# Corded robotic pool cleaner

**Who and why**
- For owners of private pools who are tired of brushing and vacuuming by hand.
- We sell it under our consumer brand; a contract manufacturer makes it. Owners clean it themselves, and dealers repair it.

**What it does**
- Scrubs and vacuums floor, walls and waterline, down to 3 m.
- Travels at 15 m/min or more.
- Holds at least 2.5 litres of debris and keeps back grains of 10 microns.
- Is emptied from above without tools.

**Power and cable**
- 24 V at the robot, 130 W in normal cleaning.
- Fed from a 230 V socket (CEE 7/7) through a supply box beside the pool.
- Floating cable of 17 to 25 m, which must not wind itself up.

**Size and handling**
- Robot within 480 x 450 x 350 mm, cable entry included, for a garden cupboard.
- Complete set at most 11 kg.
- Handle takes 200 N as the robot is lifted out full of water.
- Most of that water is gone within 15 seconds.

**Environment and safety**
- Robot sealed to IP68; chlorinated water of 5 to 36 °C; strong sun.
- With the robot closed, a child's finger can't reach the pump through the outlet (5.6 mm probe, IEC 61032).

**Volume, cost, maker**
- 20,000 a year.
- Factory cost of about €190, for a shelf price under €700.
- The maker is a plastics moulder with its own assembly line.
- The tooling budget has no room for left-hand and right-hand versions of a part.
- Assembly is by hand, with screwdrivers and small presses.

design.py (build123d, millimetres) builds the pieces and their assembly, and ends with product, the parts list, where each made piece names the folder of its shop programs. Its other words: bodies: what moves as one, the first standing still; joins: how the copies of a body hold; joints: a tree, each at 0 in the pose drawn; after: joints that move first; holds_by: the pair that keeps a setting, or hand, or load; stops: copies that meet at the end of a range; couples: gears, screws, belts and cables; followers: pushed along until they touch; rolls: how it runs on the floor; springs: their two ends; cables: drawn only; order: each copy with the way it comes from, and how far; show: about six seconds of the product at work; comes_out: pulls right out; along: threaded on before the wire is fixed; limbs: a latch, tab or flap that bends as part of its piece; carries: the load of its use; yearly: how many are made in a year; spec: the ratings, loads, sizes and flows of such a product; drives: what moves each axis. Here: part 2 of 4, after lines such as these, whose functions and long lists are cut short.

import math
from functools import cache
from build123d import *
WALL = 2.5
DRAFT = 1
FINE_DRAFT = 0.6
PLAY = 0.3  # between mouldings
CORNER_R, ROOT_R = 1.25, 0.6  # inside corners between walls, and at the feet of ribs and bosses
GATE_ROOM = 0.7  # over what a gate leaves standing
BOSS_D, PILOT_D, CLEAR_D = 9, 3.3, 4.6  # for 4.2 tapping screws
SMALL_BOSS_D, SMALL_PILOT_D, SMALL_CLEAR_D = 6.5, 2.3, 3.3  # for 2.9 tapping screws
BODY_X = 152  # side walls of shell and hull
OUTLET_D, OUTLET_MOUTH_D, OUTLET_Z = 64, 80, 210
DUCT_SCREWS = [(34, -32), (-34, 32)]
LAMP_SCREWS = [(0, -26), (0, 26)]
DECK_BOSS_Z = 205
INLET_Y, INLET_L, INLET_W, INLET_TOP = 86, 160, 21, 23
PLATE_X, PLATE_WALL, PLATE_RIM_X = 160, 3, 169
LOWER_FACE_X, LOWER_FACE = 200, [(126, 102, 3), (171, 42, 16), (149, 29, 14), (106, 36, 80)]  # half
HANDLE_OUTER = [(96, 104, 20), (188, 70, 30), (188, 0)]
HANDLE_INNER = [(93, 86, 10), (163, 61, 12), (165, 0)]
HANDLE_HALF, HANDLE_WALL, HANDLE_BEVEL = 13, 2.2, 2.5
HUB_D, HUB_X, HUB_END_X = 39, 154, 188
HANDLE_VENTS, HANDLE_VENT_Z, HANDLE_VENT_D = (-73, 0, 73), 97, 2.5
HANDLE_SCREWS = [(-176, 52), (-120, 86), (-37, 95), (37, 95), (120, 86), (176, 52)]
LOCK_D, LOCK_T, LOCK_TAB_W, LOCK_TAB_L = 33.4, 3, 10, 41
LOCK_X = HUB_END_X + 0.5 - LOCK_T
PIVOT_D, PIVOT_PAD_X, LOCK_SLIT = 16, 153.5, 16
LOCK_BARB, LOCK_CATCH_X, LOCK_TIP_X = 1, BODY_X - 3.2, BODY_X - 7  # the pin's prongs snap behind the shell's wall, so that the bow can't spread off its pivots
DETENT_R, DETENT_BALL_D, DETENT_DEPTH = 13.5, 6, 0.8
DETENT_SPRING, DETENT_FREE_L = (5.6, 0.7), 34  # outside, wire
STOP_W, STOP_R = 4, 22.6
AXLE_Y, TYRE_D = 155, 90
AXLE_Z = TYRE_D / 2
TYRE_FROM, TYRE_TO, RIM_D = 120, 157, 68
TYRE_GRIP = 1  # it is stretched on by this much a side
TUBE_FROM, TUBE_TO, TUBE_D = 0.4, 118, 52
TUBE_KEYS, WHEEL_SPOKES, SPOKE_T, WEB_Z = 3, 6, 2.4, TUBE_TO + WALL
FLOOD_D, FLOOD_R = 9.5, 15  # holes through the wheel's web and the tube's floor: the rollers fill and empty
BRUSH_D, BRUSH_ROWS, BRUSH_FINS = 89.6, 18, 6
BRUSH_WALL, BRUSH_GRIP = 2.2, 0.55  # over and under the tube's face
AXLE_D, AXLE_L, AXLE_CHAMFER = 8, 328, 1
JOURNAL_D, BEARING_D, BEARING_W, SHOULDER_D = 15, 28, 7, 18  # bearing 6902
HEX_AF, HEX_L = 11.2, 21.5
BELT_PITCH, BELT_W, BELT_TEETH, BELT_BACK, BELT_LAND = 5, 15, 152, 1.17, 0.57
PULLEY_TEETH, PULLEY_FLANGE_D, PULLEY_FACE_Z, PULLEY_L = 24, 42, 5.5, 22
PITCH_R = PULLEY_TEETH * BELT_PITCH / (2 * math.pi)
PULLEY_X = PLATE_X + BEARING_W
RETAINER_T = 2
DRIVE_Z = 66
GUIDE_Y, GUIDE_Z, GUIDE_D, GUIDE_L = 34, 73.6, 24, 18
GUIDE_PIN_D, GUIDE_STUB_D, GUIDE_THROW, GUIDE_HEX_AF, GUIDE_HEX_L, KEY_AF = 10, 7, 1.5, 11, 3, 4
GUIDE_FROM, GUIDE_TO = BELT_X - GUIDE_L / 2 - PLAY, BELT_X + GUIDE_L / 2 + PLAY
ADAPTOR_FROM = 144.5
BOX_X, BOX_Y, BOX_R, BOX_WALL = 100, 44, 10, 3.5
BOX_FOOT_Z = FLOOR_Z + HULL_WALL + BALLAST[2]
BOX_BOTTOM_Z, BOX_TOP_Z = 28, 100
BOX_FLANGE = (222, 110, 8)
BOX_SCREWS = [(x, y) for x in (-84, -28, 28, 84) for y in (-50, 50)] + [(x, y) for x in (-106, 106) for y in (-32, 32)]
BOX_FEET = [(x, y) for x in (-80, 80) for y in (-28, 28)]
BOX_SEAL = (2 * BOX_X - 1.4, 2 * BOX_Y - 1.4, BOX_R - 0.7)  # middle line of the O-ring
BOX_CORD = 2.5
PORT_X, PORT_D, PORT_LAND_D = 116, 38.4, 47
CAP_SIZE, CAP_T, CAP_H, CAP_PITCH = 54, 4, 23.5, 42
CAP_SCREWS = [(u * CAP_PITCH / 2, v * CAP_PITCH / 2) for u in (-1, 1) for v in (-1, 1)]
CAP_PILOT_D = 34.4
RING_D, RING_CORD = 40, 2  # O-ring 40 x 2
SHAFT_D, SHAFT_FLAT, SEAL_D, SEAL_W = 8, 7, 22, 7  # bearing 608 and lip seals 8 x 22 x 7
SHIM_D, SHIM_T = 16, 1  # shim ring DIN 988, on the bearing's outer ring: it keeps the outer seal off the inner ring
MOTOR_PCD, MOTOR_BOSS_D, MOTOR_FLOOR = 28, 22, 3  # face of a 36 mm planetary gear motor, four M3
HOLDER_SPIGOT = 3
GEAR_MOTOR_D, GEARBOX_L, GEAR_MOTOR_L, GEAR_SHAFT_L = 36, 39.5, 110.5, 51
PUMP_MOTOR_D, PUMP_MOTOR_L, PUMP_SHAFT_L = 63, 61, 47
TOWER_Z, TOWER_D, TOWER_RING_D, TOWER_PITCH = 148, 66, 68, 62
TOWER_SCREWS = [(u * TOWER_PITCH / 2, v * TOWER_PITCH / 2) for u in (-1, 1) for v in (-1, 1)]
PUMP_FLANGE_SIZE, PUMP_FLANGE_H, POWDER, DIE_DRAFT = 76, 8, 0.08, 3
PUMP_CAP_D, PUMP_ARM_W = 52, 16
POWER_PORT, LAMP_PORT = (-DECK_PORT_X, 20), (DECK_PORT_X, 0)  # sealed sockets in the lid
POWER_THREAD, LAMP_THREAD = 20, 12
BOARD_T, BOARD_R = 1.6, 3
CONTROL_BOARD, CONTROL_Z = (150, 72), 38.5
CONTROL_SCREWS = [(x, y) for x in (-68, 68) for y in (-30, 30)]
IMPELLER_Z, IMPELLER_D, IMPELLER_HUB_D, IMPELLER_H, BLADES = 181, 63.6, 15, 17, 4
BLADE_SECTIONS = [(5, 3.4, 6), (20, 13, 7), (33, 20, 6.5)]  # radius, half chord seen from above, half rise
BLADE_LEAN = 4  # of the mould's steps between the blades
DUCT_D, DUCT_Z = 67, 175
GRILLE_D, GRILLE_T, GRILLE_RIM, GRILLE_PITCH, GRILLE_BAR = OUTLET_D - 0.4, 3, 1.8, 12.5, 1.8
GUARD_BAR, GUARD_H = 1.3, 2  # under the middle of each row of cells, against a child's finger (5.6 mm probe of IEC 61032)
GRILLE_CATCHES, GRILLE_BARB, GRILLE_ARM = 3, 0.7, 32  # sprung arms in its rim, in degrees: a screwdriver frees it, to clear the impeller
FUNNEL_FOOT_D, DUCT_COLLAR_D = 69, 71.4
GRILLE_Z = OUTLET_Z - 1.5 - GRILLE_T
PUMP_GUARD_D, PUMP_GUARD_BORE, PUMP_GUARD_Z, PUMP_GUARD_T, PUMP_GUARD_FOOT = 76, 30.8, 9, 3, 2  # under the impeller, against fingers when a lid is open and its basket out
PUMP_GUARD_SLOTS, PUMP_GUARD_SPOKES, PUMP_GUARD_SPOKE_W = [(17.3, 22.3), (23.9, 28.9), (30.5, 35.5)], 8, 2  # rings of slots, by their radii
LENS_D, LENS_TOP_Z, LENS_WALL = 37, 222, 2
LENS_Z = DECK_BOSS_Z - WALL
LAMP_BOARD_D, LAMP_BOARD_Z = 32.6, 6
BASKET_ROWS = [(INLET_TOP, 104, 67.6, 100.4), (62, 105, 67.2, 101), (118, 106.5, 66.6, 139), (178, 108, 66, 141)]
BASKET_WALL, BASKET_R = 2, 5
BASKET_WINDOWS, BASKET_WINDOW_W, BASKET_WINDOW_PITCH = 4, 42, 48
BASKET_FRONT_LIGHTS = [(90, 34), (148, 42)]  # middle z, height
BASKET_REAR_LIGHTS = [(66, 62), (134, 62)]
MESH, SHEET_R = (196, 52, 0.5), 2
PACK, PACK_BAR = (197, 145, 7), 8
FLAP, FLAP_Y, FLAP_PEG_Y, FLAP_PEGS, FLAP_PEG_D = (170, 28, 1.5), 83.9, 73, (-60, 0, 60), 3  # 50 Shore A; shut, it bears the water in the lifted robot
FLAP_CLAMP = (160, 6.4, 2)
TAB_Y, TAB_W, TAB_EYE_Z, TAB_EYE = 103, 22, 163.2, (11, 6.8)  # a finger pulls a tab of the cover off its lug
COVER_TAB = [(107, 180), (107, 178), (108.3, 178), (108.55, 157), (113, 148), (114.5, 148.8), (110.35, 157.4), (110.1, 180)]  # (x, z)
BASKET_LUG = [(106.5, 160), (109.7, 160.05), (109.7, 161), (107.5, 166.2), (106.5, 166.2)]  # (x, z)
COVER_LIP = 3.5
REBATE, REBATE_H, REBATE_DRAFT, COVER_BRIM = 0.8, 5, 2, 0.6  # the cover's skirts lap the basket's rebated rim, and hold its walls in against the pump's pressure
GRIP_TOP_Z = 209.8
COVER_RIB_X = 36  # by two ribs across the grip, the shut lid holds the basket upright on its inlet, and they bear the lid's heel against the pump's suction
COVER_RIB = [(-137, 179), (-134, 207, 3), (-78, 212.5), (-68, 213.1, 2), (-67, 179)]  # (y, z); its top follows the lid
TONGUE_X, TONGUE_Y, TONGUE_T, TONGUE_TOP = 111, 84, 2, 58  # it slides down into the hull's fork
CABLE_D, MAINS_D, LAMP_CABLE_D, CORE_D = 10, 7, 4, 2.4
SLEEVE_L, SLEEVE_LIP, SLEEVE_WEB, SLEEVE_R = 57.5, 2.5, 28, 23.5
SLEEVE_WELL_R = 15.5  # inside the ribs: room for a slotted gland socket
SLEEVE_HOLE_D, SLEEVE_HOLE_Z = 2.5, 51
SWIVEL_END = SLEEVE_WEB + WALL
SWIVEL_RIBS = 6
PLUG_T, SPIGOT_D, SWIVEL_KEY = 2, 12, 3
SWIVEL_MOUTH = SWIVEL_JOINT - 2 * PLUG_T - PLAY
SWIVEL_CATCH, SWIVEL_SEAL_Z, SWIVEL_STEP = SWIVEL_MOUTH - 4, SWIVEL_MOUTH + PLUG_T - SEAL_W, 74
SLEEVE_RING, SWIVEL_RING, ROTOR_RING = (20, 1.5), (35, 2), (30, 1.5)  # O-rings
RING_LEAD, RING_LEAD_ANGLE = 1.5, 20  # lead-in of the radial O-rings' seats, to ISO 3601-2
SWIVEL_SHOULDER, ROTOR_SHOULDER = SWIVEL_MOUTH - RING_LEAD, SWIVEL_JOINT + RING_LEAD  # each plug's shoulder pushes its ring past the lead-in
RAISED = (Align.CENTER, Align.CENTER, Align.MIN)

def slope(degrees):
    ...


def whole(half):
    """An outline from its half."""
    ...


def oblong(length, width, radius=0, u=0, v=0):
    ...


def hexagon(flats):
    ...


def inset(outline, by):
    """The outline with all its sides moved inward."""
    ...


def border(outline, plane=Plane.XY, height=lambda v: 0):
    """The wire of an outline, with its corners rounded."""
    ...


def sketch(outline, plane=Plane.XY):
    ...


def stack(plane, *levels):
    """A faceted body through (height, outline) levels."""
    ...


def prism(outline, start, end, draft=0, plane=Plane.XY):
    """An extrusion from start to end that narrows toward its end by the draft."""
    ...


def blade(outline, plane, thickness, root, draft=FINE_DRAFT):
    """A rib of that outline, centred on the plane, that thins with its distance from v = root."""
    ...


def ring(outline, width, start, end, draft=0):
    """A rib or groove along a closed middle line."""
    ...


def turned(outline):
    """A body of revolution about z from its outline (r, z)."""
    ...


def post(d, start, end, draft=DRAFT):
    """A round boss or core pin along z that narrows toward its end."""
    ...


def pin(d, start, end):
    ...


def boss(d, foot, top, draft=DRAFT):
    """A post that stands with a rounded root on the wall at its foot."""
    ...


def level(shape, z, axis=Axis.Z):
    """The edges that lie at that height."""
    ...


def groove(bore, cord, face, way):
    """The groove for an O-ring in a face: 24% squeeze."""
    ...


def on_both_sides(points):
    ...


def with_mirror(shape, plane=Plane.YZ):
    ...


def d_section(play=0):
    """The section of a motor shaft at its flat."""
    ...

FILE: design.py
# ---------------------------------------------------------------- handle


def bow(depth, side, foot=0):
    """Half of the handle's bow, this deep under its skin; side 1 is the front half."""
    outline = whole([*HANDLE_OUTER[:-1], (HANDLE_OUTER[-1][0], foot)]) + whole([*HANDLE_INNER[:-1], (HANDLE_INNER[-1][0], foot)])[::-1]
    return stack(Plane.XZ, (0, inset(outline, depth)), (side * (HANDLE_HALF - HANDLE_BEVEL - 0.4 * depth), inset(outline, depth + 0.25)), (side * (HANDLE_HALF - depth), inset(outline, HANDLE_BEVEL + 0.4 * depth)))


def tab_notches():
    """Where the locks' tabs lie in the arms."""
    return with_mirror(prism(oblong(LOCK_TAB_W + 2 * PLAY, LOCK_TAB_L + GATE_ROOM, 3, v=(LOCK_TAB_L + GATE_ROOM) / 2), HUB_END_X + 1, LOCK_X, DRAFT, Plane.YZ))


def hub_cores():
    """What the mould's slides form in the hubs."""
    ball, r, floor, mouth = Pos(0, -DETENT_R), HUB_D / 2 - WALL, HUB_X + WALL, HUB_END_X + 1
    room = turned([(0, mouth), (r, mouth), (r - (mouth - floor) * slope(FINE_DRAFT), floor, CORNER_R), (0, floor)])
    room = room.cut(boss(PIVOT_D + 5, floor, LOCK_X, FINE_DRAFT), ball * post(DETENT_BALL_D + 5, HUB_X, LOCK_X, FINE_DRAFT))
    bore = turned([(0, HUB_X - 1), (PIVOT_D / 2 + 0.05, HUB_X - 1), (PIVOT_D / 2 + 0.05, HUB_X + WALL), (PIVOT_D / 2 + 0.45, LOCK_X - ROOT_R), (PIVOT_D / 2 + 0.45 + ROOT_R, LOCK_X), (0, LOCK_X)])
    return with_mirror(Location(Plane.YZ) * room.fuse(bore, ball * post(DETENT_BALL_D + 0.9, LOCK_X, HUB_X - 1, FINE_DRAFT)))


def on_bow(points):
    """Places (x, z) on the handle's parting face whose own z points to the front."""
    return [Location(Plane.XZ) * Pos(*p) for p in points]


def handle_wells():
    return [place * post(7, -HANDLE_HALF - 1, -2) for place in on_bow(HANDLE_SCREWS)]


def make_handle():
    hub = Location(Plane.YZ) * pin(HUB_D, HUB_X, HUB_END_X)
    stop = prism(oblong(STOP_W, 5, v=2.5 - STOP_R), HUB_X + 2, HUB_END_X - 8, plane=Plane.YZ)
    draft = stack(Plane.XZ, *[(y, oblong(2 * (HUB_X + abs(y) * slope(FINE_DRAFT)), 60)) for y in (-HUB_D, 0, HUB_D)])
    with BuildPart() as handle:
        add(bow(0, -1))
        add(bow(HANDLE_WALL, -1, HUB_D / 2 - HANDLE_WALL), mode=Mode.SUBTRACT)
        add(with_mirror(hub) + with_mirror(stop))
        add(draft, mode=Mode.SUBTRACT)
        with Locations(*on_bow(HANDLE_SCREWS)):
            add(boss(10.4, HANDLE_WALL - HANDLE_HALF, 0))
            add(pin(SMALL_CLEAR_D, -3, 0), mode=Mode.SUBTRACT)
        add(handle_wells(), mode=Mode.SUBTRACT)
        add(hub_cores(), mode=Mode.SUBTRACT)
        add(tab_notches(), mode=Mode.SUBTRACT)
    return handle.part


def hub_clearance():
    return Location(Plane.YZ) * pin(HUB_D + 2 * PLAY, -HUB_END_X - 4, HUB_END_X + 4)


def make_handle_cover():
    with BuildPart() as cover:
        add(bow(0, 1))
        add(bow(HANDLE_WALL, 1), mode=Mode.SUBTRACT)
        with Locations(*on_bow(HANDLE_SCREWS)):
            add(post(SMALL_BOSS_D, HANDLE_HALF - 1, 0))
            add(post(SMALL_PILOT_D + 0.1, 0, HANDLE_HALF - HANDLE_WALL, FINE_DRAFT), mode=Mode.SUBTRACT)
        with Locations(*on_bow([(x, HANDLE_VENT_Z) for x in HANDLE_VENTS])):
            add(pin(HANDLE_VENT_D, 0, HANDLE_HALF), mode=Mode.SUBTRACT)
        add(hub_clearance(), mode=Mode.SUBTRACT)
        add(tab_notches(), mode=Mode.SUBTRACT)
    return cover.part


def make_handle_lock():
    """The handle's pivot pin; z is the product's x."""
    r, tip = PIVOT_D / 2, LOCK_TIP_X
    barb = Pos(LOCK_BARB, 0) * turned([(0, tip), (r - 1.8, tip), (r, LOCK_CATCH_X - 0.6), (r, LOCK_CATCH_X), (0, LOCK_CATCH_X)])  # a crescent, which sinks into the pin's outline as its prong bends
    with BuildPart() as lock:
        with BuildSketch(Plane.XY.offset(LOCK_X)):
            Circle(LOCK_D / 2)
            with Locations((0, LOCK_TAB_L / 2)):
                RectangleRounded(LOCK_TAB_W, LOCK_TAB_L, 4)
        extrude(amount=LOCK_T)
        chamfer(lock.faces().sort_by(Axis.Z)[-1].edges(), 0.6)
        revolve(sketch([(r - 2.6, LOCK_X), (r + 0.35, LOCK_X), (r, HUB_X + WALL), (r, HUB_X), (r + 0.5, HUB_X), (r + 0.5, HUB_X - 0.4), (r, BODY_X + 0.2),
                        (r - 0.05, tip + 0.8), (r - 0.7, tip), (r - 2, tip)], Plane.XZ), Axis.Z)  # with the barb that snaps behind the hub
        fillet(level(lock, LOCK_X).filter_by(GeomType.CIRCLE).filter_by(lambda edge: edge.is_closed), ROOT_R)
        add(with_mirror(barb - pin(PIVOT_D - 2, tip, LOCK_CATCH_X)))
        add(prism([(-1.3, tip), (1.3, tip), (1, HUB_X + LOCK_SLIT, 0.9), (-1, HUB_X + LOCK_SLIT, 0.9)], -PIVOT_D, PIVOT_D, plane=Plane.XZ), mode=Mode.SUBTRACT)
    return lock.part


BALL_X = PIVOT_PAD_X - DETENT_DEPTH + DETENT_BALL_D / 2
SPRING_X = BALL_X + math.sqrt((DETENT_BALL_D / 2) ** 2 - (DETENT_SPRING[0] / 2 - DETENT_SPRING[1]) ** 2)


def make_detent_spring():
    with BuildPart() as spring:
        Cylinder(DETENT_SPRING[0] / 2, LOCK_X - SPRING_X, align=RAISED)
        Hole(DETENT_SPRING[0] / 2 - DETENT_SPRING[1])
    return spring.part


# ---------------------------------------------------------------- rollers and belt drive


def tube_r(z):
    return TUBE_D / 2 - (TUBE_TO - z) * slope(FINE_DRAFT)


def hex_drive(start, end, play=0):
    """The drafted hexagon between a pulley and its shaft."""
    return prism(hexagon(HEX_AF + play), start, end, FINE_DRAFT)


def tube_key(play=0):
    """One of the ribs that drive the brush skin."""
    def section(z):
        return oblong(2.4 + 2 * play, 4.2 + 2 * play - 2 * (TUBE_TO - z) * slope(FINE_DRAFT), u=tube_r(z))

    return stack(Plane.XY, (TUBE_FROM, section(TUBE_FROM)), (TUBE_TO, section(TUBE_TO)))


def tube_dog(play=0, radial=4):
    """One of the wheel's dogs in the tube's end."""
    return Rot(0, 0, 180 / TUBE_KEYS) * prism(oblong(radial, 3.6 + 2 * play, u=TUBE_D / 2 - 2.2), TUBE_TO, TUBE_TO - 6 - play, 3)


def rim_key(inward=0):
    return prism(oblong(3 + inward, 2.6, u=(RIM_D - inward) / 2), TYRE_FROM, TYRE_TO - 4, FINE_DRAFT)


def wheel_pocket():
    """The room between two spokes, the hub and the rim, with all its corners rounded."""
    def section(z):
        taper = (z - WEB_Z) * slope(FINE_DRAFT)
        with BuildSketch(Plane.XY.offset(z)) as pockets:
            Circle(RIM_D / 2 - SPOKE_T + taper)
            Circle(JOURNAL_D / 2 + 0.6 - taper, mode=Mode.SUBTRACT)
            with PolarLocations(RIM_D / 4, WHEEL_SPOKES):
                Rectangle(RIM_D / 2, SPOKE_T - 2 * taper, mode=Mode.SUBTRACT)
            fillet(pockets.vertices(), CORNER_R)
        return pockets.sketch.faces().sort_by(Axis.Y)[-1].outer_wire()

    pocket = Solid.make_loft([section(WEB_Z), section(PLATE_X)], ruled=True)
    return pocket.fillet(1, level(pocket, WEB_Z))


def make_wheel():
    rim, bore, spigot = RIM_D / 2, AXLE_D / 2 + 0.1, TUBE_TO - 10
    with BuildPart() as wheel:  # the spokes' inner ends are the bearing's shoulder
        revolve(sketch([(0, TUBE_TO), (TUBE_D / 2 - 2 * WALL, TUBE_TO, 1), (TUBE_D / 2 - 2 * WALL + 0.2, spigot), (tube_r(spigot) - WALL - 0.6, spigot), (tube_r(spigot + 1) - WALL + 0.03, spigot + 1),
                        (tube_r(TUBE_TO) - WALL + 0.03, TUBE_TO, ROOT_R), (rim + 3, TUBE_TO), (rim + 3, TYRE_FROM), (rim + 0.4, TYRE_FROM, ROOT_R), (rim, TYRE_TO), (rim - 1.6, TYRE_TO), (rim - 4, TYRE_TO - 3),
                        (SHOULDER_D / 2 + 3, TYRE_TO - 1), (SHOULDER_D / 2, PLATE_X), (JOURNAL_D / 2, PLATE_X), (JOURNAL_D / 2, PULLEY_X - 0.8), (JOURNAL_D / 2 - 0.5, PULLEY_X - 0.3), (0, PULLEY_X - 0.3)], Plane.XZ), Axis.Z)
        with PolarLocations(0, WHEEL_SPOKES):
            add(wheel_pocket(), mode=Mode.SUBTRACT)
            add(rim_key())
        with PolarLocations(0, TUBE_KEYS):
            add(tube_dog())
        with PolarLocations(FLOOD_R, WHEEL_SPOKES, 180 / WHEEL_SPOKES):
            add(pin(FLOOD_D, TUBE_TO, WEB_Z), mode=Mode.SUBTRACT)
        add(hex_drive(PULLEY_X - 0.3, PULLEY_X + HEX_L))
        add(turned([(0, TUBE_TO), (bore + 1, TUBE_TO), (bore + 0.45, TUBE_TO + 0.6), (bore, AXLE_L / 2 + 0.5), (0, AXLE_L / 2 + 0.5)]), mode=Mode.SUBTRACT)
        add(pin(PILOT_D, AXLE_L / 2, PULLEY_X + HEX_L), mode=Mode.SUBTRACT)
    return wheel.part


def make_tyre():
    middle = (TYRE_FROM + TYRE_TO) / 2
    with BuildPart() as tyre:
        revolve(sketch([(RIM_D / 2 + 0.4 - TYRE_GRIP, TYRE_FROM), (TYRE_D / 2 - 0.35, TYRE_FROM, 1.5), (TYRE_D / 2, middle), (TYRE_D / 2 - 0.35, TYRE_TO, 3), (RIM_D / 2 - 0.25 - TYRE_GRIP, TYRE_TO)], Plane.XZ), Axis.Z)
        with PolarLocations(0, WHEEL_SPOKES):
            add(rim_key(TYRE_GRIP), mode=Mode.SUBTRACT)
    return tyre.part


def make_roller_tube():
    bore, floor = AXLE_D / 2 + 0.1, TUBE_FROM + WALL
    with BuildPart() as tube:
        revolve(sketch([(bore, TUBE_FROM), (tube_r(TUBE_FROM), TUBE_FROM, 1), (tube_r(TUBE_TO), TUBE_TO), (tube_r(TUBE_TO) - WALL, TUBE_TO, ROOT_R + 0.2), (tube_r(floor) - WALL, floor, 1),
                        (bore + WALL + 0.2, floor, 1), (bore + WALL, floor + 12), (bore + 0.7, floor + 12), (bore + 0.12, floor + 11)], Plane.XZ), Axis.Z)
        with PolarLocations(0, TUBE_KEYS):
            add(tube_key())
            add(tube_dog(0.1, 7), mode=Mode.SUBTRACT)
        with PolarLocations(FLOOD_R, TUBE_KEYS, 180 / TUBE_KEYS):
            add(pin(FLOOD_D, TUBE_FROM, floor), mode=Mode.SUBTRACT)
    return tube.part


def make_brush_skin():
    start, end, tip = TUBE_FROM, TUBE_TO - 0.4, BRUSH_D / 2
    pitch, root = (end - start) / BRUSH_FINS, tube_r(start) + 1
    with BuildPart() as row:
        extrude(sketch([(root, -1.4), (tip, -0.45), (tip, 0.45), (root, 1.4)], Plane.XY.offset(start)), amount=end - start, dir=(0, 0, 1))
        with BuildSketch(Plane.XZ):  # slits part the row into fins
            with Locations(*[(0, start + k * pitch) for k in range(1, BRUSH_FINS)]):
                Polygon((tip - 11, -0.9), (tip + 1, -2), (tip + 1, 2), (tip - 11, 0.9), align=None)
        extrude(amount=2, both=True, mode=Mode.SUBTRACT)
        with BuildSketch(*[Plane.XY.offset(start + (k + 0.5) * pitch - 0.6) for k in range(BRUSH_FINS)]):  # a cross rib on each fin
            Polygon((root, -2.8), (tip - 4, -0.4), (tip - 4, 0.4), (root, 2.8), align=None)
        extrude(amount=1.2)
    with BuildPart() as brush:
        revolve(sketch([(0, start), (tube_r(start) + BRUSH_WALL, start), (tube_r(end) + BRUSH_WALL, end), (0, end)], Plane.XZ), Axis.Z)
        with PolarLocations(0, BRUSH_ROWS):
            add(row.part)
        add(turned([(0, start), (tube_r(start) - BRUSH_GRIP, start), (tube_r(end) - BRUSH_GRIP, end), (0, end)]).fuse(*[Rot(0, 0, 360 * k / TUBE_KEYS) * tube_key(0.05) for k in range(TUBE_KEYS)]), mode=Mode.SUBTRACT)
    return brush.part


def make_roller_axle():
    with BuildPart() as axle:
        Cylinder(AXLE_D / 2, AXLE_L)
        chamfer(axle.edges().filter_by(GeomType.CIRCLE), AXLE_CHAMFER)
    return axle.part


def pulley_teeth(z):
    """HTD 5M grooves, drafted toward the open end."""
    by = (z - PULLEY_FACE_Z) * slope(FINE_DRAFT)
    r, edges = PITCH_R - BELT_LAND - by, []
    mouth = math.degrees(math.asin((1.7 + by) / r))

    def at(radius, degrees):
        return Vector(radius * math.cos(math.radians(degrees)), radius * math.sin(math.radians(degrees)), z)

    for k in range(PULLEY_TEETH):
        a, step = 360 * k / PULLEY_TEETH, 360 / PULLEY_TEETH
        flank = math.degrees((1.4 + by) / (r - 1))
        edges += [Edge.make_line(at(r, a - mouth), at(r - 1.05, a - flank)), Edge.make_three_point_arc(at(r - 1.05, a - flank), at(r - 2.2, a), at(r - 1.05, a + flank)),
                  Edge.make_line(at(r - 1.05, a + flank), at(r, a + mouth)), Edge.make_three_point_arc(at(r, a + mouth), at(r, a + step / 2), at(r, a + step - mouth))]
    return Face(Wire(edges))


PULLEY_POCKET_D = 27.5


def make_pulley():
    with BuildPart() as pulley:
        loft([pulley_teeth(PULLEY_FACE_Z), pulley_teeth(PULLEY_L)], ruled=True)
        add(turned([(0, 0), (SHOULDER_D / 2, 0), (SHOULDER_D / 2 + 0.1, PULLEY_FACE_Z - 2), (PULLEY_FLANGE_D / 2, PULLEY_FACE_Z - 2), (PULLEY_FLANGE_D / 2, PULLEY_FACE_Z - 0.5), (PITCH_R, PULLEY_FACE_Z), (0, PULLEY_FACE_Z)]))
        add(turned([(SHOULDER_D / 2 - 0.3, PULLEY_L), (PULLEY_POCKET_D / 2, PULLEY_L), (PULLEY_POCKET_D / 2 - 0.3, PULLEY_FACE_Z + 0.5, 1), (SHOULDER_D / 2, PULLEY_FACE_Z + 0.5, 1)]), mode=Mode.SUBTRACT)
        add(hex_drive(0, PULLEY_L, 0.1), mode=Mode.SUBTRACT)
    return pulley.part


def make_retainer():
    r = PULLEY_POCKET_D / 2 - 0.15
    with BuildPart() as retainer:
        revolve(sketch([(CLEAR_D / 2, 0), (r - 2, 0), (r - 1.9, -2.5), (r - 0.5, -2.5), (r, -2), (r, 0), (PITCH_R, 0), (PULLEY_FLANGE_D / 2, 0.5), (PULLEY_FLANGE_D / 2, RETAINER_T), (CLEAR_D / 2, RETAINER_T)], Plane.XZ), Axis.Z)
    return retainer.part


def make_guide_wheel():
    bore, r, end = GUIDE_PIN_D / 2 + 0.1, GUIDE_D / 2, GUIDE_L / 2
    half = [(bore + 0.12, end), (bore + 2.2, end), (bore + 2.4, 1.2), (r - 2.4, 1.2), (r - 2.2, end), (r - 0.15, end)]
    with BuildPart() as wheel:
        revolve(sketch([(bore, 0), *half, (r, 0), *[(u, -v) for u, v in reversed(half)]], Plane.XZ), Axis.Z)
    return wheel.part


def make_guide_pin():
    """z is the product's x; the journal is thrown toward its own +x."""
    end = LOWER_FACE_X - WALL - PLAY
    with BuildPart() as guide_pin:
        add(turned([(0, PLATE_X), (GUIDE_PIN_D / 2 - 0.5, PLATE_X), (GUIDE_PIN_D / 2, PLATE_X + 0.5), (GUIDE_PIN_D / 2, GUIDE_FROM), (0, GUIDE_FROM)]))
        add(prism(hexagon(GUIDE_HEX_AF), GUIDE_FROM - GUIDE_HEX_L, GUIDE_FROM))
        with Locations((GUIDE_THROW, 0)):
            add(pin(GUIDE_PIN_D, GUIDE_FROM, GUIDE_TO))
        add(turned([(0, GUIDE_TO), (GUIDE_STUB_D / 2 - 0.05, GUIDE_TO), (GUIDE_STUB_D / 2 - 0.05, end - 0.4), (GUIDE_STUB_D / 2 - 0.45, end), (0, end)]))
        add(prism(hexagon(KEY_AF + 0.2), end, GUIDE_TO - 3, FINE_DRAFT), mode=Mode.SUBTRACT)
        add(post(6, PLATE_X, GUIDE_TO - 5.5, 2), mode=Mode.SUBTRACT)  # cored out for even walls
    return guide_pin.part


ADAPTOR_TAP = 11  # depth of the M4 thread
SHAFT_END_X = PORT_X - HOLDER_SPIGOT + GEAR_SHAFT_L


def make_drive_adaptor(machined=True):
    """From the motor's D-shaft to the drive pulley; z is the product's x."""
    r = JOURNAL_D / 2
    journal = r if machined else r + 0.12
    with BuildPart() as adaptor:
        revolve(sketch([(0, ADAPTOR_FROM), (r - 1, ADAPTOR_FROM), (r - 0.7, PLATE_X - 2), (SHOULDER_D / 2, PLATE_X - 2), (SHOULDER_D / 2, PLATE_X), (journal, PLATE_X),
                        (journal, PULLEY_X - 0.8), (r - 0.5, PULLEY_X - 0.3), (0, PULLEY_X - 0.3)], Plane.XZ), Axis.Z)
        add(hex_drive(PULLEY_X - 0.3, PULLEY_X + HEX_L))
        extrude(Pos(0, 0, ADAPTOR_FROM) * d_section(0.04), amount=SHAFT_END_X + 0.5 - ADAPTOR_FROM, mode=Mode.SUBTRACT)
        add(post(SHAFT_D + 1, ADAPTOR_FROM, ADAPTOR_FROM + 0.5, 45), mode=Mode.SUBTRACT)
        add(post(5.8, SHAFT_END_X, PULLEY_X + 4), mode=Mode.SUBTRACT)  # cored out for even walls
        if machined:
            add(pin(4, PULLEY_X + HEX_L - ADAPTOR_TAP, PULLEY_X + HEX_L), mode=Mode.SUBTRACT)
        add(pin(3.3 if machined else 3, PULLEY_X + 4, PULLEY_X + HEX_L), mode=Mode.SUBTRACT)
    return adaptor.part


@cache
def belt_arcs():
    """The pitch line, clockwise from the drive pulley: for each wheel its centre, radius (negative on the belt's back), the angle of the belt's outward normal where it arrives, the angle of wrap (with the radius's sign), and the run to the next."""
    back = -GUIDE_D / 2 - BELT_BACK
    wheels = [(0, DRIVE_Z, PITCH_R), (GUIDE_Y, GUIDE_Z, back), (AXLE_Y, AXLE_Z, PITCH_R), (-AXLE_Y, AXLE_Z, PITCH_R), (-GUIDE_Y, GUIDE_Z, back)]
    runs = []
    for (u, v, r), (p, q, s) in zip(wheels, wheels[1:] + wheels[:1]):
        apart = math.hypot(p - u, q - v)
        runs.append((math.atan2(q - v, p - u) + math.acos((r - s) / apart), math.sqrt(apart**2 - (r - s) ** 2)))
    return [(Vector(u, v), r, runs[k - 1][0], math.copysign((math.copysign(1, r) * (runs[k - 1][0] - runs[k][0])) % math.tau, r), runs[k][1]) for k, (u, v, r) in enumerate(wheels)]


BELT_LENGTH = sum(r * wrap + run for _, r, _, wrap, run in belt_arcs())
TOOTH_PITCH = BELT_LENGTH / BELT_TEETH
FIRST_TOOTH = PITCH_R * belt_arcs()[0][3] / 2  # on top of the drive pulley


def belt_point(s, out):
    """The point s along the belt, that far outside its pitch line."""
    s %= BELT_LENGTH
    for centre, r, arrives, wrap, run in belt_arcs():
        if s <= r * wrap + run + 1e-9:
            a, on = arrives - min(s, r * wrap) / r, max(s - r * wrap, 0)
            return centre + Vector(math.cos(a), math.sin(a)) * (r + out) + Vector(math.sin(a), -math.cos(a)) * on
        s -= r * wrap + run


def pulley_phase(wheel):
    """The turn that puts that pulley's grooves under the belt's teeth."""
    arcs = belt_arcs()
    middle = sum(r * wrap + run for _, r, _, wrap, run in arcs[:wheel]) + PITCH_R * arcs[wheel][3] / 2
    tooth = belt_point(FIRST_TOOTH + round((middle - FIRST_TOOTH) / TOOTH_PITCH) * TOOTH_PITCH, 0) - arcs[wheel][0]
    return math.degrees(math.atan2(tooth.Y, tooth.X)) % (360 / PULLEY_TEETH)


def make_belt():
    back, s = [], 0
    for _, r, _, wrap, run in belt_arcs():
        points = [belt_point(s + part, BELT_BACK) for part in (0, r * wrap / 2, r * wrap, r * wrap + run)]
        back += [Edge.make_three_point_arc(*points[:3]), Edge.make_line(*points[2:])]
        s += r * wrap + run
    teeth = [belt_point(FIRST_TOOTH + k * TOOTH_PITCH + along, -BELT_LAND - deep) for k in range(BELT_TEETH) for along, deep in ((-1.65, 0), (-0.8, 1.9), (0.8, 1.9), (1.65, 0))]
    with BuildPart() as belt:
        extrude(Face(Wire(back), [Wire.make_polygon(teeth)]), amount=BELT_W, dir=(0, 0, 1))
    return belt.part


# ---------------------------------------------------------------- motor box and pump


def box_outline(by=0):
    return inset(oblong(2 * BOX_X, 2 * BOX_Y, BOX_R), by)


def port_bores():
    return [place * post(PORT_D + 0.2, PORT_X, BOX_X - BOX_WALL - 2, FINE_DRAFT) for place in on_both_sides([(0, DRIVE_Z)])]


def make_motor_box():
    floor, flange = BOX_BOTTOM_Z + BOX_WALL, BOX_TOP_Z - 3.5
    with BuildPart() as box:
        add(prism(box_outline(), BOX_TOP_Z, BOX_BOTTOM_Z, DRAFT))
        fillet(box.faces().sort_by(Axis.Z)[0].edges(), 5)
        add(stack(Plane.XY, (flange - 1, box_outline(1)), (flange, oblong(*BOX_FLANGE)), (BOX_TOP_Z, inset(oblong(*BOX_FLANGE), -0.1))))
        fillet(box.edges().filter_by_position(Axis.Z, flange - 1, flange - 0.1), ROOT_R)
        with Locations(*on_both_sides([(0, DRIVE_Z)])):
            add(post(PORT_LAND_D + 0.3, BOX_X - 2, PORT_X, FINE_DRAFT))
            with Locations(*CAP_SCREWS):
                add(post(BOSS_D, BOX_X - 2, PORT_X, FINE_DRAFT))
                add(post(PILOT_D + 0.15, PORT_X, BOX_X - 0.5, FINE_DRAFT), mode=Mode.SUBTRACT)
        fillet([edge for face in box.faces().filter_by(Axis.X, tolerance=2 * DRAFT) if abs(face.center().X) < BOX_X for wire in face.inner_wires() for edge in wire.edges()], ROOT_R)
        add(stack(Plane.XY, (floor, box_outline(BOX_WALL + 2.7)), (floor + 1.5, box_outline(BOX_WALL + 1.2)), (BOX_TOP_Z, box_outline(BOX_WALL))), mode=Mode.SUBTRACT)
        add(port_bores(), mode=Mode.SUBTRACT)
        with BuildSketch(Plane.XY.offset(BOX_TOP_Z)):  # groove of the lid's O-ring
            add(sketch(inset(oblong(*BOX_SEAL), -0.68 * BOX_CORD)))
            add(sketch(inset(oblong(*BOX_SEAL), 0.68 * BOX_CORD)), mode=Mode.SUBTRACT)
        extrude(amount=-0.76 * BOX_CORD, mode=Mode.SUBTRACT)
        with Locations(*BOX_SCREWS):
            add(post(BOSS_D - 0.4, flange + 1, BOX_TOP_Z - 12))
            fillet(box.edges(Select.NEW), ROOT_R)
            add(post(PILOT_D + 0.15, BOX_TOP_Z, BOX_TOP_Z - 10.5, FINE_DRAFT), mode=Mode.SUBTRACT)
        with Locations(*BOX_FEET):
            add(boss(BOSS_D, BOX_BOTTOM_Z, BOX_FOOT_Z))
            add(pin(PILOT_D, BOX_FOOT_Z, floor - 1.8), mode=Mode.SUBTRACT)
        with Locations(*CONTROL_SCREWS):
            add(boss(SMALL_BOSS_D, floor, CONTROL_Z))
            add(pin(SMALL_PILOT_D, floor - 1.5, CONTROL_Z), mode=Mode.SUBTRACT)
    return box.part


BOX_LID_Z = BOX_TOP_Z + BOX_WALL


def make_motor_box_lid():
    r = TOWER_D / 2
    with BuildPart() as lid:
        add(prism(oblong(*BOX_FLANGE), BOX_TOP_Z, BOX_LID_Z, DRAFT))
        add(prism(box_outline(BOX_WALL + PLAY), BOX_TOP_Z, BOX_TOP_Z - 2.5, 5) - prism(box_outline(BOX_WALL + PLAY + 2), BOX_TOP_Z, BOX_TOP_Z - 2.5, -DRAFT))  # pilot
        add(prism(box_outline(-0.4), BOX_LID_Z, BOX_LID_Z + 7, DRAFT) - prism(box_outline(1.9), BOX_LID_Z, BOX_LID_Z + 7, -DRAFT))  # stiffens the seal line
        fillet(level(lid, BOX_LID_Z).filter_by(lambda edge: abs(edge.center().X) < BOX_X + 1 and abs(edge.center().Y) < BOX_Y + 1), ROOT_R)
        add(boss(TOWER_D + 9.5, BOX_LID_Z, TOWER_Z, FINE_DRAFT))
        with Locations(*TOWER_SCREWS):
            add(boss(BOSS_D + 0.8, BOX_LID_Z, TOWER_Z, FINE_DRAFT))
        with PolarLocations(0, 4, 45):
            add(blade(oblong(5, TOWER_Z - BOX_LID_Z - 2, 0, r + 5.5, (TOWER_Z + BOX_LID_Z) / 2 - 1), Plane.XZ, 3, BOX_LID_Z))
        add(turned([(0, BOX_TOP_Z), (r + 1.6, BOX_TOP_Z), (r + 0.7, BOX_TOP_Z + 1), (r + 0.15, TOWER_Z), (0, TOWER_Z)]), mode=Mode.SUBTRACT)
        with Locations(*TOWER_SCREWS):
            add(post(PILOT_D + 0.15, TOWER_Z, TOWER_Z - 14.5, FINE_DRAFT), mode=Mode.SUBTRACT)
            add(post(5, BOX_TOP_Z, TOWER_Z - 17.5), mode=Mode.SUBTRACT)
        with Locations(*BOX_SCREWS):
            add(post(CLEAR_D, BOX_TOP_Z, BOX_LID_Z), mode=Mode.SUBTRACT)
        for port, thread in ((POWER_PORT, POWER_THREAD), (LAMP_PORT, LAMP_THREAD)):
            with Locations(port):
                add(post(thread + 0.35, BOX_TOP_Z, BOX_LID_Z), mode=Mode.SUBTRACT)
    return lid.part


def motor_face_holes(face, top, coat=0, draft=0):
    """For a motor's centring boss and its four M3 screws, and the recess over them. The holes have their sizes at the motor's face."""
    return [post(MOTOR_BOSS_D + 0.1 + 2 * coat, face, face + MOTOR_FLOOR, -draft), post(CAP_PILOT_D + 0.3 + 2 * coat, top, face + MOTOR_FLOOR, 1.5),
            *[Rot(0, 0, 45 + 90 * k) * Pos(MOTOR_PCD / 2, 0) * post(3.3 + 2 * coat, face, face + MOTOR_FLOOR, -draft) for k in range(4)]]


def make_motor_holder():
    with BuildPart() as holder:
        add(prism(oblong(CAP_SIZE, CAP_SIZE, 6), 0, CAP_T, DRAFT))
        add(turned([(0, 0), (PORT_D / 2, 0), (PORT_D / 2 - 0.1, 0.6 - HOLDER_SPIGOT), (PORT_D / 2 - 0.6, -HOLDER_SPIGOT), (0, -HOLDER_SPIGOT)]))
        add(groove(RING_D, RING_CORD, 0, 1), mode=Mode.SUBTRACT)
        add(motor_face_holes(-HOLDER_SPIGOT, CAP_T), mode=Mode.SUBTRACT)
        with Locations(*CAP_SCREWS):
            add(post(CLEAR_D, 0, CAP_T), mode=Mode.SUBTRACT)
    return holder.part


CAP_HUB_D, CAP_HOLE_D, CAP_LEAD, CAP_DEPTH = 29, 11, 0.6, 3 * SEAL_W + SHIM_T


def make_cap(plate, screws, bored):
    """A hub for two lip seals and the bearing between them, on that plate."""
    r, pilot = SEAL_D / 2, CAP_PILOT_D / 2
    with BuildPart() as cap:
        add(plate)
        add(turned([(0, CAP_T), (CAP_HUB_D / 2 + 1.2, CAP_T), (CAP_HUB_D / 2 + 0.2, CAP_T + 1), (CAP_HUB_D / 2 - 0.1, CAP_H, 2), (0, CAP_H)]))
        add(turned([(pilot - 2, 0), (pilot, 0), (pilot, -0.8), (pilot - 0.4, -1.2), (pilot - 1.9, -1.2)]))
        add(groove(RING_D, RING_CORD, 0, 1), mode=Mode.SUBTRACT)
        seat = [(r + CAP_LEAD, 0), (r, CAP_LEAD), (r, CAP_DEPTH)] if bored else [(r - 0.2, 0), (r - 0.5, CAP_DEPTH)]
        add(turned([(0, 0), *seat, (CAP_HOLE_D / 2, CAP_DEPTH), (CAP_HOLE_D / 2, CAP_H), (0, CAP_H)]), mode=Mode.SUBTRACT)
        with Locations(*screws):
            add(post(CLEAR_D, 0, CAP_T), mode=Mode.SUBTRACT)
    return cap.part


def make_seal_cap(bored=True):
    return make_cap(prism(oblong(CAP_SIZE, CAP_SIZE, 6), 0, CAP_T, DRAFT), CAP_SCREWS, bored)

def make_pump_cap(bored=True):
    """Its four ribbed arms reach to the tower's screws, which clamp it and the pump flange together."""
    reach = math.hypot(*TOWER_SCREWS[0])
    with BuildPart() as plate:
        add(post(PUMP_CAP_D, 0, CAP_T))
        with PolarLocations(0, 4, 45):
            add(prism([(0, -PUMP_ARM_W), (reach + 6, -5, 4), (reach + 6, 5, 4), (0, PUMP_ARM_W)], 0, CAP_T, DRAFT))
            add(blade([(CAP_HUB_D / 2 - 1, CAP_T - 1), (reach - 5, CAP_T - 1), (reach - 5.5, CAP_T + 2), (CAP_HUB_D / 2 - 1, CAP_T + 8)], Plane.XZ, 2.6, CAP_T - 1))
    return make_cap(plate.part, TOWER_SCREWS, bored)


def make_pump_guard():
    """Stands on the pump cap's arms, under the same screws; z = 0 is the arms' upper face."""
    reach, top = math.hypot(*TOWER_SCREWS[0]), PUMP_GUARD_Z + PUMP_GUARD_T
    leg = [(reach - 7.5, 0), (reach + 4, 0), (reach + 4, PUMP_GUARD_FOOT), (reach - 4.9, PUMP_GUARD_FOOT), (reach - 5.3, top), (reach - 7.8, top)]
    with BuildSketch() as slots:
        for inner, outer in reversed(PUMP_GUARD_SLOTS):
            Circle(outer)
            Circle(inner, mode=Mode.SUBTRACT)
        with PolarLocations(PUMP_GUARD_D / 4, PUMP_GUARD_SPOKES):
            Rectangle(PUMP_GUARD_D / 2, PUMP_GUARD_SPOKE_W, mode=Mode.SUBTRACT)
    with BuildPart() as guard:
        with BuildSketch(Plane.XY.offset(PUMP_GUARD_Z)):
            Circle(PUMP_GUARD_D / 2)
            Circle(PUMP_GUARD_BORE / 2, mode=Mode.SUBTRACT)
            add(slots.sketch, mode=Mode.SUBTRACT)
        extrude(amount=PUMP_GUARD_T)
        with PolarLocations(0, 4, 45):
            add(blade(leg, Plane.XZ, 10, top))
            add(prism(oblong(5, 3.6, 0, reach - 7), -0.5, 3.2, DRAFT), mode=Mode.SUBTRACT)  # room for the end of the arm's rib
        with Locations(*TOWER_SCREWS):
            add(post(CLEAR_D, 0, PUMP_GUARD_FOOT), mode=Mode.SUBTRACT)
    return guard.part


def make_pump_flange():
    """Carries the pump motor and passes its heat to the water. No screw bites into it, so its coat stays whole."""
    r = TOWER_D / 2 - POWDER
    with BuildPart() as flange:
        add(prism(oblong(PUMP_FLANGE_SIZE, PUMP_FLANGE_SIZE, 7), 0, CAP_T, DIE_DRAFT))
        add(post(PORT_LAND_D + 1, CAP_T, PUMP_FLANGE_H, DIE_DRAFT))
        add(turned([(r - 1.25, 0), (r, 0), (r - 0.05, -1.5), (r - 1.2, -1.5)]))
        add(groove(TOWER_RING_D, RING_CORD, 0, 1), mode=Mode.SUBTRACT)
        add(motor_face_holes(0, PUMP_FLANGE_H, POWDER, DIE_DRAFT), mode=Mode.SUBTRACT)
        with Locations(*TOWER_SCREWS):
            add(post(BOSS_D + 1.5, CAP_T, PUMP_FLANGE_H, DIE_DRAFT))
            add(post(CLEAR_D + 0.8, 0, PUMP_FLANGE_H, 2), mode=Mode.SUBTRACT)
    return flange.part


def blade_section(radius, chord, rise):
    """Across a blade: thick in the middle, with a land at each edge. Turning anticlockwise from above, its low edge leads and it lifts the water."""
    middle, plane = IMPELLER_H / 2, Plane.YZ.offset(radius)
    points = [plane.from_local_coords((u * chord, middle - u * rise + v)) for u, v in ((-1, -0.5), (0, -1.4), (1, -0.5), (1, 0.5), (0, 1.4), (-1, 0.5))]
    return Wire([Edge.make_three_point_arc(*points[:3]), Edge.make_line(*points[2:4]), Edge.make_three_point_arc(*points[3:]), Edge.make_line(points[5], points[0])])


def under_blade():
    """The room from below the hub up to the middle of a blade; its sides lean."""
    def section(radius, chord, rise, middle=IMPELLER_H / 2):
        half = chord + 0.3
        low, high = middle - rise * half / chord, middle + rise * half / chord
        return border([(-half - (high + 1) * slope(BLADE_LEAN), -1), (half + (low + 1) * slope(BLADE_LEAN), -1), (half, low), (-half, high)], Plane.YZ.offset(radius))

    tip, chord, _ = BLADE_SECTIONS[-1]
    return Solid.make_loft([*[section(*row) for row in BLADE_SECTIONS], section(tip + 2, chord, 0, -0.5)], ruled=True)


IMPELLER_BORE_L = TOWER_Z + PUMP_SHAFT_L - IMPELLER_Z


def make_impeller():
    pad = post(IMPELLER_HUB_D + 1, IMPELLER_H, 0, FINE_DRAFT) & under_blade()  # under a blade the hub's draft is reversed
    with BuildPart() as impeller:
        with PolarLocations(0, BLADES):
            add([Solid.make_loft([blade_section(*row) for row in BLADE_SECTIONS], ruled=True), pad])
        add(pin(IMPELLER_D, -1, IMPELLER_H + 1), mode=Mode.INTERSECT)
        add(turned([(0, 0), (IMPELLER_HUB_D / 2 + 0.2, 0), (IMPELLER_HUB_D / 2, IMPELLER_H, 1), (0, IMPELLER_H)]))
        extrude(d_section(0.17), amount=IMPELLER_BORE_L, taper=FINE_DRAFT, mode=Mode.SUBTRACT)
        Hole(CLEAR_D / 2)
    return impeller.part


def make_duct():
    r, seat, top = DUCT_D / 2, DUCT_COLLAR_D / 2, GRILLE_Z + GRILLE_T - 0.5
    with BuildPart() as duct:
        with BuildSketch(Plane.XY.offset(DECK_BOSS_Z)):
            Circle(seat + 2)
            SlotCenterToCenter(math.dist(*DUCT_SCREWS), 11, math.degrees(math.atan2(DUCT_SCREWS[0][1], DUCT_SCREWS[0][0])))
            with Locations(*DUCT_SCREWS):
                Circle(SMALL_CLEAR_D / 2, mode=Mode.SUBTRACT)
            Circle(r + 1, mode=Mode.SUBTRACT)
        extrude(amount=-WALL)
        revolve(sketch([(r - 0.25, GRILLE_Z), (seat, GRILLE_Z), (seat, top), (seat + 1.8, top), (seat + 2, DECK_BOSS_Z), (r + WALL + 0.3, DECK_BOSS_Z - 1), (r + WALL, DUCT_Z), (r + 1.6, DUCT_Z), (r, DUCT_Z + 5, 6)], Plane.XZ), Axis.Z)
        with PolarLocations(r - 1.2, BLADES, 30):  # the grille lies on these ledges; the impeller's blades pass between them
            add(prism(oblong(4.4, 6, 1), GRILLE_Z - WALL, GRILLE_Z))
    return duct.part


def make_outlet_grille():
    r, field, row = GRILLE_D / 2, GRILLE_D / 2 - GRILLE_RIM, GRILLE_PITCH * math.sqrt(3) / 2
    cells = [(row * i, GRILLE_PITCH * (j + i / 2)) for i in range(-3, 4) for j in range(-3, 4)]
    with BuildSketch() as holes:
        with Locations(*[p for p in cells if math.hypot(*p) < 3 * GRILLE_PITCH - 1]):
            RegularPolygon((GRILLE_PITCH - GRILLE_BAR) / 2, 6, major_radius=False)
        Circle(field, mode=Mode.INTERSECT)
    slit = Solid.revolve(sketch(oblong(1.1, 20, u=field - 0.45), Plane.XZ), GRILLE_ARM, Axis.Z).fuse(prism(oblong(4, 1.2, u=r - 0.5), -10, 10))
    barb = Solid.revolve(sketch([(r - 1, 0), (r, 0), (OUTLET_D / 2 + GRILLE_BARB, GRILLE_T - 1), (OUTLET_D / 2 + GRILLE_BARB, GRILLE_T), (r - 1, GRILLE_T)], Plane.XZ), 6, Axis.Z)
    with BuildPart() as grille:
        with BuildSketch():
            with GridLocations(row, 0, 5, 1):
                Rectangle(GUARD_BAR, GRILLE_D)
            Circle(field + 0.5, mode=Mode.INTERSECT)
        extrude(amount=-GUARD_H)
        with BuildSketch():
            Circle(r)
            add(holes.sketch, mode=Mode.SUBTRACT)
            with Locations((-r, 0)):  # a flat for the gate
                Rectangle(2 * GATE_ROOM, 20, mode=Mode.SUBTRACT)
        extrude(amount=GRILLE_T)
        with PolarLocations(0, GRILLE_CATCHES, -GRILLE_ARM / 2):
            add(slit, mode=Mode.SUBTRACT)
            add(Rot(0, 0, 2) * barb)
    return grille.part


def make_lamp_lens():
    r, top, seat = LENS_D / 2, LENS_TOP_Z - LENS_Z, LAMP_BOARD_Z + BOARD_T
    with BuildPart() as lens:
        with BuildSketch():
            SlotCenterToCenter(2 * LAMP_SCREWS[1][1], 10, 90)
            with Locations(*LAMP_SCREWS):
                Circle(SMALL_CLEAR_D / 2, mode=Mode.SUBTRACT)
        extrude(amount=WALL)
        add(turned([(0, 0), (r + 0.2, 0), (r - 0.1, top, 2.5), (0, top)]))
        add(turned([(0, 0), (LAMP_BOARD_D / 2 + 0.4, 0), (LAMP_BOARD_D / 2 + 0.2, seat), (r - 3, seat), (r - 3.2, top - LENS_WALL, 1), (0, top - LENS_WALL)]), mode=Mode.SUBTRACT)
    return lens.part


def make_lamp_potting():
    r = LAMP_BOARD_D / 2 + 0.4
    with BuildPart() as potting:
        add(turned([(LAMP_CABLE_D / 2, 0), (r, 0), (r - 0.2 * LAMP_BOARD_Z / (LAMP_BOARD_Z + BOARD_T), LAMP_BOARD_Z), (LAMP_CABLE_D / 2, LAMP_BOARD_Z)]))
    return potting.part


def make_lamp_board():
    with BuildPart() as board:
        Cylinder(LAMP_BOARD_D / 2, BOARD_T, align=RAISED)
    return board.part


def make_board(size, screws):
    with BuildPart() as board:
        with BuildSketch():
            RectangleRounded(*size, BOARD_R)
            with Locations(*screws):
                Circle(1.6, mode=Mode.SUBTRACT)
        extrude(amount=BOARD_T)
    return board.part


def make_control_board():
    return make_board(CONTROL_BOARD, CONTROL_SCREWS)


# ---------------------------------------------------------------- filters


def basket_outline(row, by=0):
    _, half, rear, front = row
    return inset(oblong(2 * half, front - rear, BASKET_R, v=-(rear + front) / 2), by)


def basket_body(depth):
    """The sloping wall takes more than the depth, across y, to keep its thickness."""
    rows = [(z + depth * (k == 0) + 0.3 * depth * (k in (1, 2)), half, rear, front) for k, (z, half, rear, front) in enumerate(BASKET_ROWS)]
    return stack(Plane.XY, *[(row[0], basket_outline(row, depth)) for row in rows])


def basket_wall(k, front):
    """The inner face of the front wall above row k, or of the rear wall; its z points into the basket."""
    low, high = (BASKET_ROWS[k], BASKET_ROWS[k + 1]) if front else (BASKET_ROWS[0], BASKET_ROWS[-1])
    lift = [0.3 * BASKET_WALL * (row in BASKET_ROWS[1:3]) for row in (low, high)]
    a, b = (Vector(0, BASKET_WALL - row[3] if front else -row[2] - BASKET_WALL, row[0] + up) for row, up in zip((low, high), lift))
    along = Vector(-1 if front else 1, 0, 0)
    return Plane((a + b) / 2, along, along.cross(b - a))


def basket_lights(front):
    lights = BASKET_FRONT_LIGHTS if front else BASKET_REAR_LIGHTS
    middle = (BASKET_ROWS[0][2] + BASKET_ROWS[0][3]) / 2
    return [prism(oblong(BASKET_WINDOW_W, high, 3, (k - (BASKET_WINDOWS - 1) / 2) * BASKET_WINDOW_PITCH, z), middle + (10 if front else -12), 170 if front else 30, plane=Plane.XZ)
            for z, high in lights for k in range(BASKET_WINDOWS)]


BASKET_FLOOR_Z = BASKET_ROWS[0][0] + BASKET_WALL
BASKET_TOP_Z = BASKET_ROWS[-1][0]
REBATE_Z = BASKET_TOP_Z - REBATE_H
PACK_FOOT_Z = BASKET_FLOOR_Z + FLAP[2] + FLAP_CLAMP[2]  # it stands on the flap's clamp
PACK_TOP_Z = PACK_FOOT_Z + PACK[1]


def make_filter_basket():
    rear = basket_wall(0, False)
    foot, root = rear.from_local_coords((0, -PACK[1] / 2, PACK[2] + PLAY)), BASKET_ROWS[0][1] - 0.5
    tongue = [(INLET_TOP, root), (INLET_TOP + 2, TONGUE_X, 2), (TONGUE_TOP - 6, TONGUE_X), (TONGUE_TOP, root)]
    with BuildPart() as basket:
        add(basket_body(0))
        add(with_mirror(blade(tongue, Plane((0, -TONGUE_Y, 0), Vector(0, 0, 1), Vector(0, 1, 0)), TONGUE_T + 0.1, root)))
        add(with_mirror(prism(BASKET_LUG, TAB_Y + 0.5 - TAB_EYE[0] / 2, TAB_Y - 0.5 + TAB_EYE[0] / 2, plane=Plane.XZ)))
        add(basket_body(BASKET_WALL), mode=Mode.SUBTRACT)
        add(prism(basket_outline(BASKET_ROWS[-1], -1), REBATE_Z, BASKET_TOP_Z) - prism(basket_outline(BASKET_ROWS[-1], REBATE), REBATE_Z, BASKET_TOP_Z, REBATE_DRAFT), mode=Mode.SUBTRACT)
        add(with_mirror(prism(oblong(12, 2, 0, BASKET_ROWS[0][1] - 7, foot.Y - 1), BASKET_FLOOR_Z - 1, BASKET_FLOOR_Z + 16, FINE_DRAFT)))  # hold the foot of the pleated pack
        add(with_mirror(prism(oblong(4, 1.8, 0, PACK[0] / 2 + PLAY + 2, foot.Y + PACK[2] / 2), BASKET_FLOOR_Z - 1, BASKET_FLOOR_Z + 16, FINE_DRAFT)))  # and centre it
        add(prism(oblong(INLET_L, INLET_W - 1, 3, v=-INLET_Y - 0.5), INLET_TOP, BASKET_FLOOR_Z), mode=Mode.SUBTRACT)
        with Locations(*[(x, -FLAP_PEG_Y) for x in FLAP_PEGS]):
            add(post(FLAP_PEG_D + 0.4, BASKET_FLOOR_Z, PACK_FOOT_Z))
        add(basket_lights(True) + basket_lights(False), mode=Mode.SUBTRACT)
    return basket.part


def tab_eyes():
    return with_mirror(prism(oblong(*TAB_EYE, 0, -TAB_Y, TAB_EYE_Z), BASKET_ROWS[-1][1], BASKET_ROWS[-1][1] + 10, plane=Plane.YZ))


def make_filter_cover():
    row, top = BASKET_ROWS[-1], BASKET_TOP_Z + BASKET_WALL
    head, skirt = -row[2] - BASKET_WALL - PACK[2] - 1.2, (REBATE - COVER_BRIM) / 2
    with BuildPart() as cover:
        add(prism(basket_outline(row, -COVER_BRIM), BASKET_TOP_Z, top, 15))  # its bevel leads it past the open lid's heel
        for y in (row[2] + skirt, row[3] - skirt):
            add(prism(oblong(2 * (row[1] - BASKET_R), REBATE + COVER_BRIM, v=-y), BASKET_TOP_Z, REBATE_Z + PLAY, REBATE_DRAFT))  # a skirt outside each long wall
        add(ring(basket_outline(row, BASKET_WALL + 1), 1.5, BASKET_TOP_Z, BASKET_TOP_Z - COVER_LIP, 4))  # inside all four walls
        add(prism(oblong(PACK[0] + 4, 1.6, v=head), BASKET_TOP_Z, BASKET_TOP_Z - 10, DRAFT))  # holds the head of the pleated pack
        for x, foot in ((PACK[0] / 2 + PLAY + 0.8, BASKET_TOP_Z - 10), (PACK[0] / 3, PACK_TOP_Z + PLAY)):  # centre it and hold it down
            add(with_mirror(prism(oblong(1.6, PACK[2], 0, x, head + PACK[2] / 2), BASKET_TOP_Z, foot, DRAFT)))
        add(with_mirror(blade(COVER_TAB, Plane.XZ.offset(TAB_Y), TAB_W, top)))
        add(tab_eyes(), mode=Mode.SUBTRACT)
        add(blade([(-55, top - 1), (-45, GRIP_TOP_Z, 6), (45, GRIP_TOP_Z, 6), (55, top - 1)], Plane.XZ.offset(TAB_Y), 2.4, top - 1))
        add(with_mirror(blade(COVER_RIB, Plane.YZ.offset(COVER_RIB_X), BASKET_WALL, COVER_RIB[0][1])))
    return cover.part


def make_filter_mesh():
    with BuildPart() as mesh:
        with BuildSketch():
            RectangleRounded(*MESH[:2], SHEET_R)
        extrude(amount=MESH[2])
    return mesh.part


def make_inlet_flap():
    with BuildPart() as flap:
        with BuildSketch():
            RectangleRounded(*FLAP[:2], SHEET_R)
            with Locations(*[(x, FLAP_Y - FLAP_PEG_Y) for x in FLAP_PEGS]):
                Circle(FLAP_PEG_D / 2, mode=Mode.SUBTRACT)
        extrude(amount=FLAP[2])
    return flap.part


def make_flap_clamp():
    with BuildPart() as clamp:
        add(prism(oblong(*FLAP_CLAMP[:2], 1), 0, FLAP_CLAMP[2], DRAFT))
        with Locations(*[(x, 0) for x in FLAP_PEGS]):
            add(post(FLAP_PEG_D + 0.4, -FLAP[2], FLAP_CLAMP[2]), mode=Mode.SUBTRACT)
    return clamp.part


def make_pleated_pack():
    folds, media, wide, high = 44, 0.8, PACK[0] - 2 * PACK_BAR, PACK[1] - 2 * PACK_BAR
    zigzag = [(wide * (k / folds - 0.5), (PACK[2] - media) * (1 - k % 2)) for k in range(folds + 1)]
    with BuildPart() as pack:
        extrude(sketch(zigzag + [(u, v + media) for u, v in reversed(zigzag)], Plane.XZ), amount=high / 2, both=True)
    return pack.part


def make_pack_frame():
    with BuildPart() as frame:
        with BuildSketch():
            RectangleRounded(*PACK[:2], SHEET_R)
            Rectangle(PACK[0] - 2 * PACK_BAR, PACK[1] - 2 * PACK_BAR, mode=Mode.SUBTRACT)
        extrude(amount=PACK[2])
    return frame.part


# ---------------------------------------------------------------- swivel

SWIVEL_GLAND = 16  # entry thread
SWIVEL_BORE, ROTOR_BORE, SWIVEL_FLANGE, COLLAR_BORE = 17.7, 15.1, 22.8, 23.6  # radii
SWIVEL_GATE_X = SWIVEL_FLANGE - GATE_ROOM


def swivel_bore(z):
    return SWIVEL_BORE - (SWIVEL_SHOULDER - z) * slope(FINE_DRAFT)


def rotor_bore(z):
    return ROTOR_BORE - (z - ROTOR_SHOULDER) * slope(DRAFT)


def ring_seat(bore, cord, mouth, way):
    """Corners (r, z) of a radial O-ring's seat, from the mouth over its lead-in to its floor: 22% squeeze."""
    seat, shoulder = bore + 0.78 * cord, mouth + way * RING_LEAD
    return [(seat + 0.05 + RING_LEAD * slope(RING_LEAD_ANGLE), mouth, 0.2), (seat + 0.05, shoulder, 1), (seat, shoulder + way * 1.4 * cord, 0.2)]


def ring_shoulder(bore, cord, mouth, way):
    """Corners (r, z) of the plug's shoulder that shuts this seat, from the plug to its flange."""
    r, shoulder = bore + 0.78 * cord - 0.1, mouth + way * RING_LEAD
    return [(bore + 0.03, shoulder, 0.2), (r, shoulder), (r + 0.05, mouth, ROOT_R)]


def swivel_key(face, way, play=0):
    """A lug on the end of the housing or the rotor, in a notch of the flange that lies there."""
    return prism(oblong(2.4 + 2 * play, SWIVEL_KEY + 2 * play, u=1.3 - SWIVEL_FLANGE), face - way * 0.5, face + way * (PLUG_T - 0.4 + 3 * play), DRAFT)


def gate_flat(start, end):
    return prism(oblong(6, 20, u=SWIVEL_GATE_X + 3), start, end, -FINE_DRAFT)


def sleeve_hole():
    return Location(Plane.XZ) * Pos(0, SLEEVE_HOLE_Z) * pin(SLEEVE_HOLE_D, SWIVEL_BORE, SLEEVE_R + 1)


def make_swivel_sleeve():
    hole, web, wide = SWIVEL_GLAND / 2 + 0.1, SLEEVE_WEB, SLEEVE_L - SLEEVE_LIP
    with BuildPart() as sleeve:
        revolve(sketch([(18.1, 0), (19.8, 0), (SLEEVE_R - 0.4, 38, 150), (SLEEVE_R, wide, 1), (22.3, wide), (22.25, SLEEVE_L), (20.7, SLEEVE_L), (19.3, SWIVEL_END, 1), (hole, SWIVEL_END), (hole, web), (17.8, web)], Plane.XZ), Axis.Z)
        with PolarLocations(0, SWIVEL_RIBS):
            add(blade([(SLEEVE_WELL_R, web + 1), (SLEEVE_WELL_R + 0.3, 1.5), (18.6, 0.5), (18.6, web + 1)], Plane.XZ, 1.8, web + 1))
        fillet(level(sleeve, web).filter_by(lambda edge: math.hypot(edge.center().X, edge.center().Y) > SLEEVE_WELL_R + 2), CORNER_R)
        add([groove(*SLEEVE_RING, SWIVEL_END, -1), sleeve_hole()], mode=Mode.SUBTRACT)
    return sleeve.part


def make_swivel_housing():
    hole, seat = SWIVEL_GLAND / 2 + 0.1, ring_seat(SWIVEL_BORE, SWIVEL_RING[1], SWIVEL_MOUTH, -1)
    floor = seat[-1][1]
    with BuildPart() as housing:
        revolve(sketch([(hole, SWIVEL_END), (19.1, SWIVEL_END, 1), (20.5, SLEEVE_L), (20.9, SWIVEL_CATCH), (COLLAR_BORE - 0.2, SWIVEL_CATCH), (COLLAR_BORE - 0.15, SWIVEL_MOUTH),
                        *seat, (swivel_bore(floor), floor), (swivel_bore(SWIVEL_STEP), SWIVEL_STEP), (SWIVEL_BORE - 1.5, SWIVEL_END + 3, CORNER_R), (hole, SWIVEL_END + 3)], Plane.XZ), Axis.Z)
        add(swivel_key(SWIVEL_MOUTH, 1))
        add(gate_flat(SWIVEL_MOUTH, SWIVEL_CATCH), mode=Mode.SUBTRACT)
        with PolarLocations(0, SWIVEL_RIBS, 180 / SWIVEL_RIBS):
            add(blade([(20, SLEEVE_L + 0.5), (22.3, SLEEVE_L + 0.5), (22.7, SWIVEL_CATCH + 1), (20, SWIVEL_CATCH + 1)], Plane.XZ, 3.2, SWIVEL_CATCH + 1))
    return housing.part
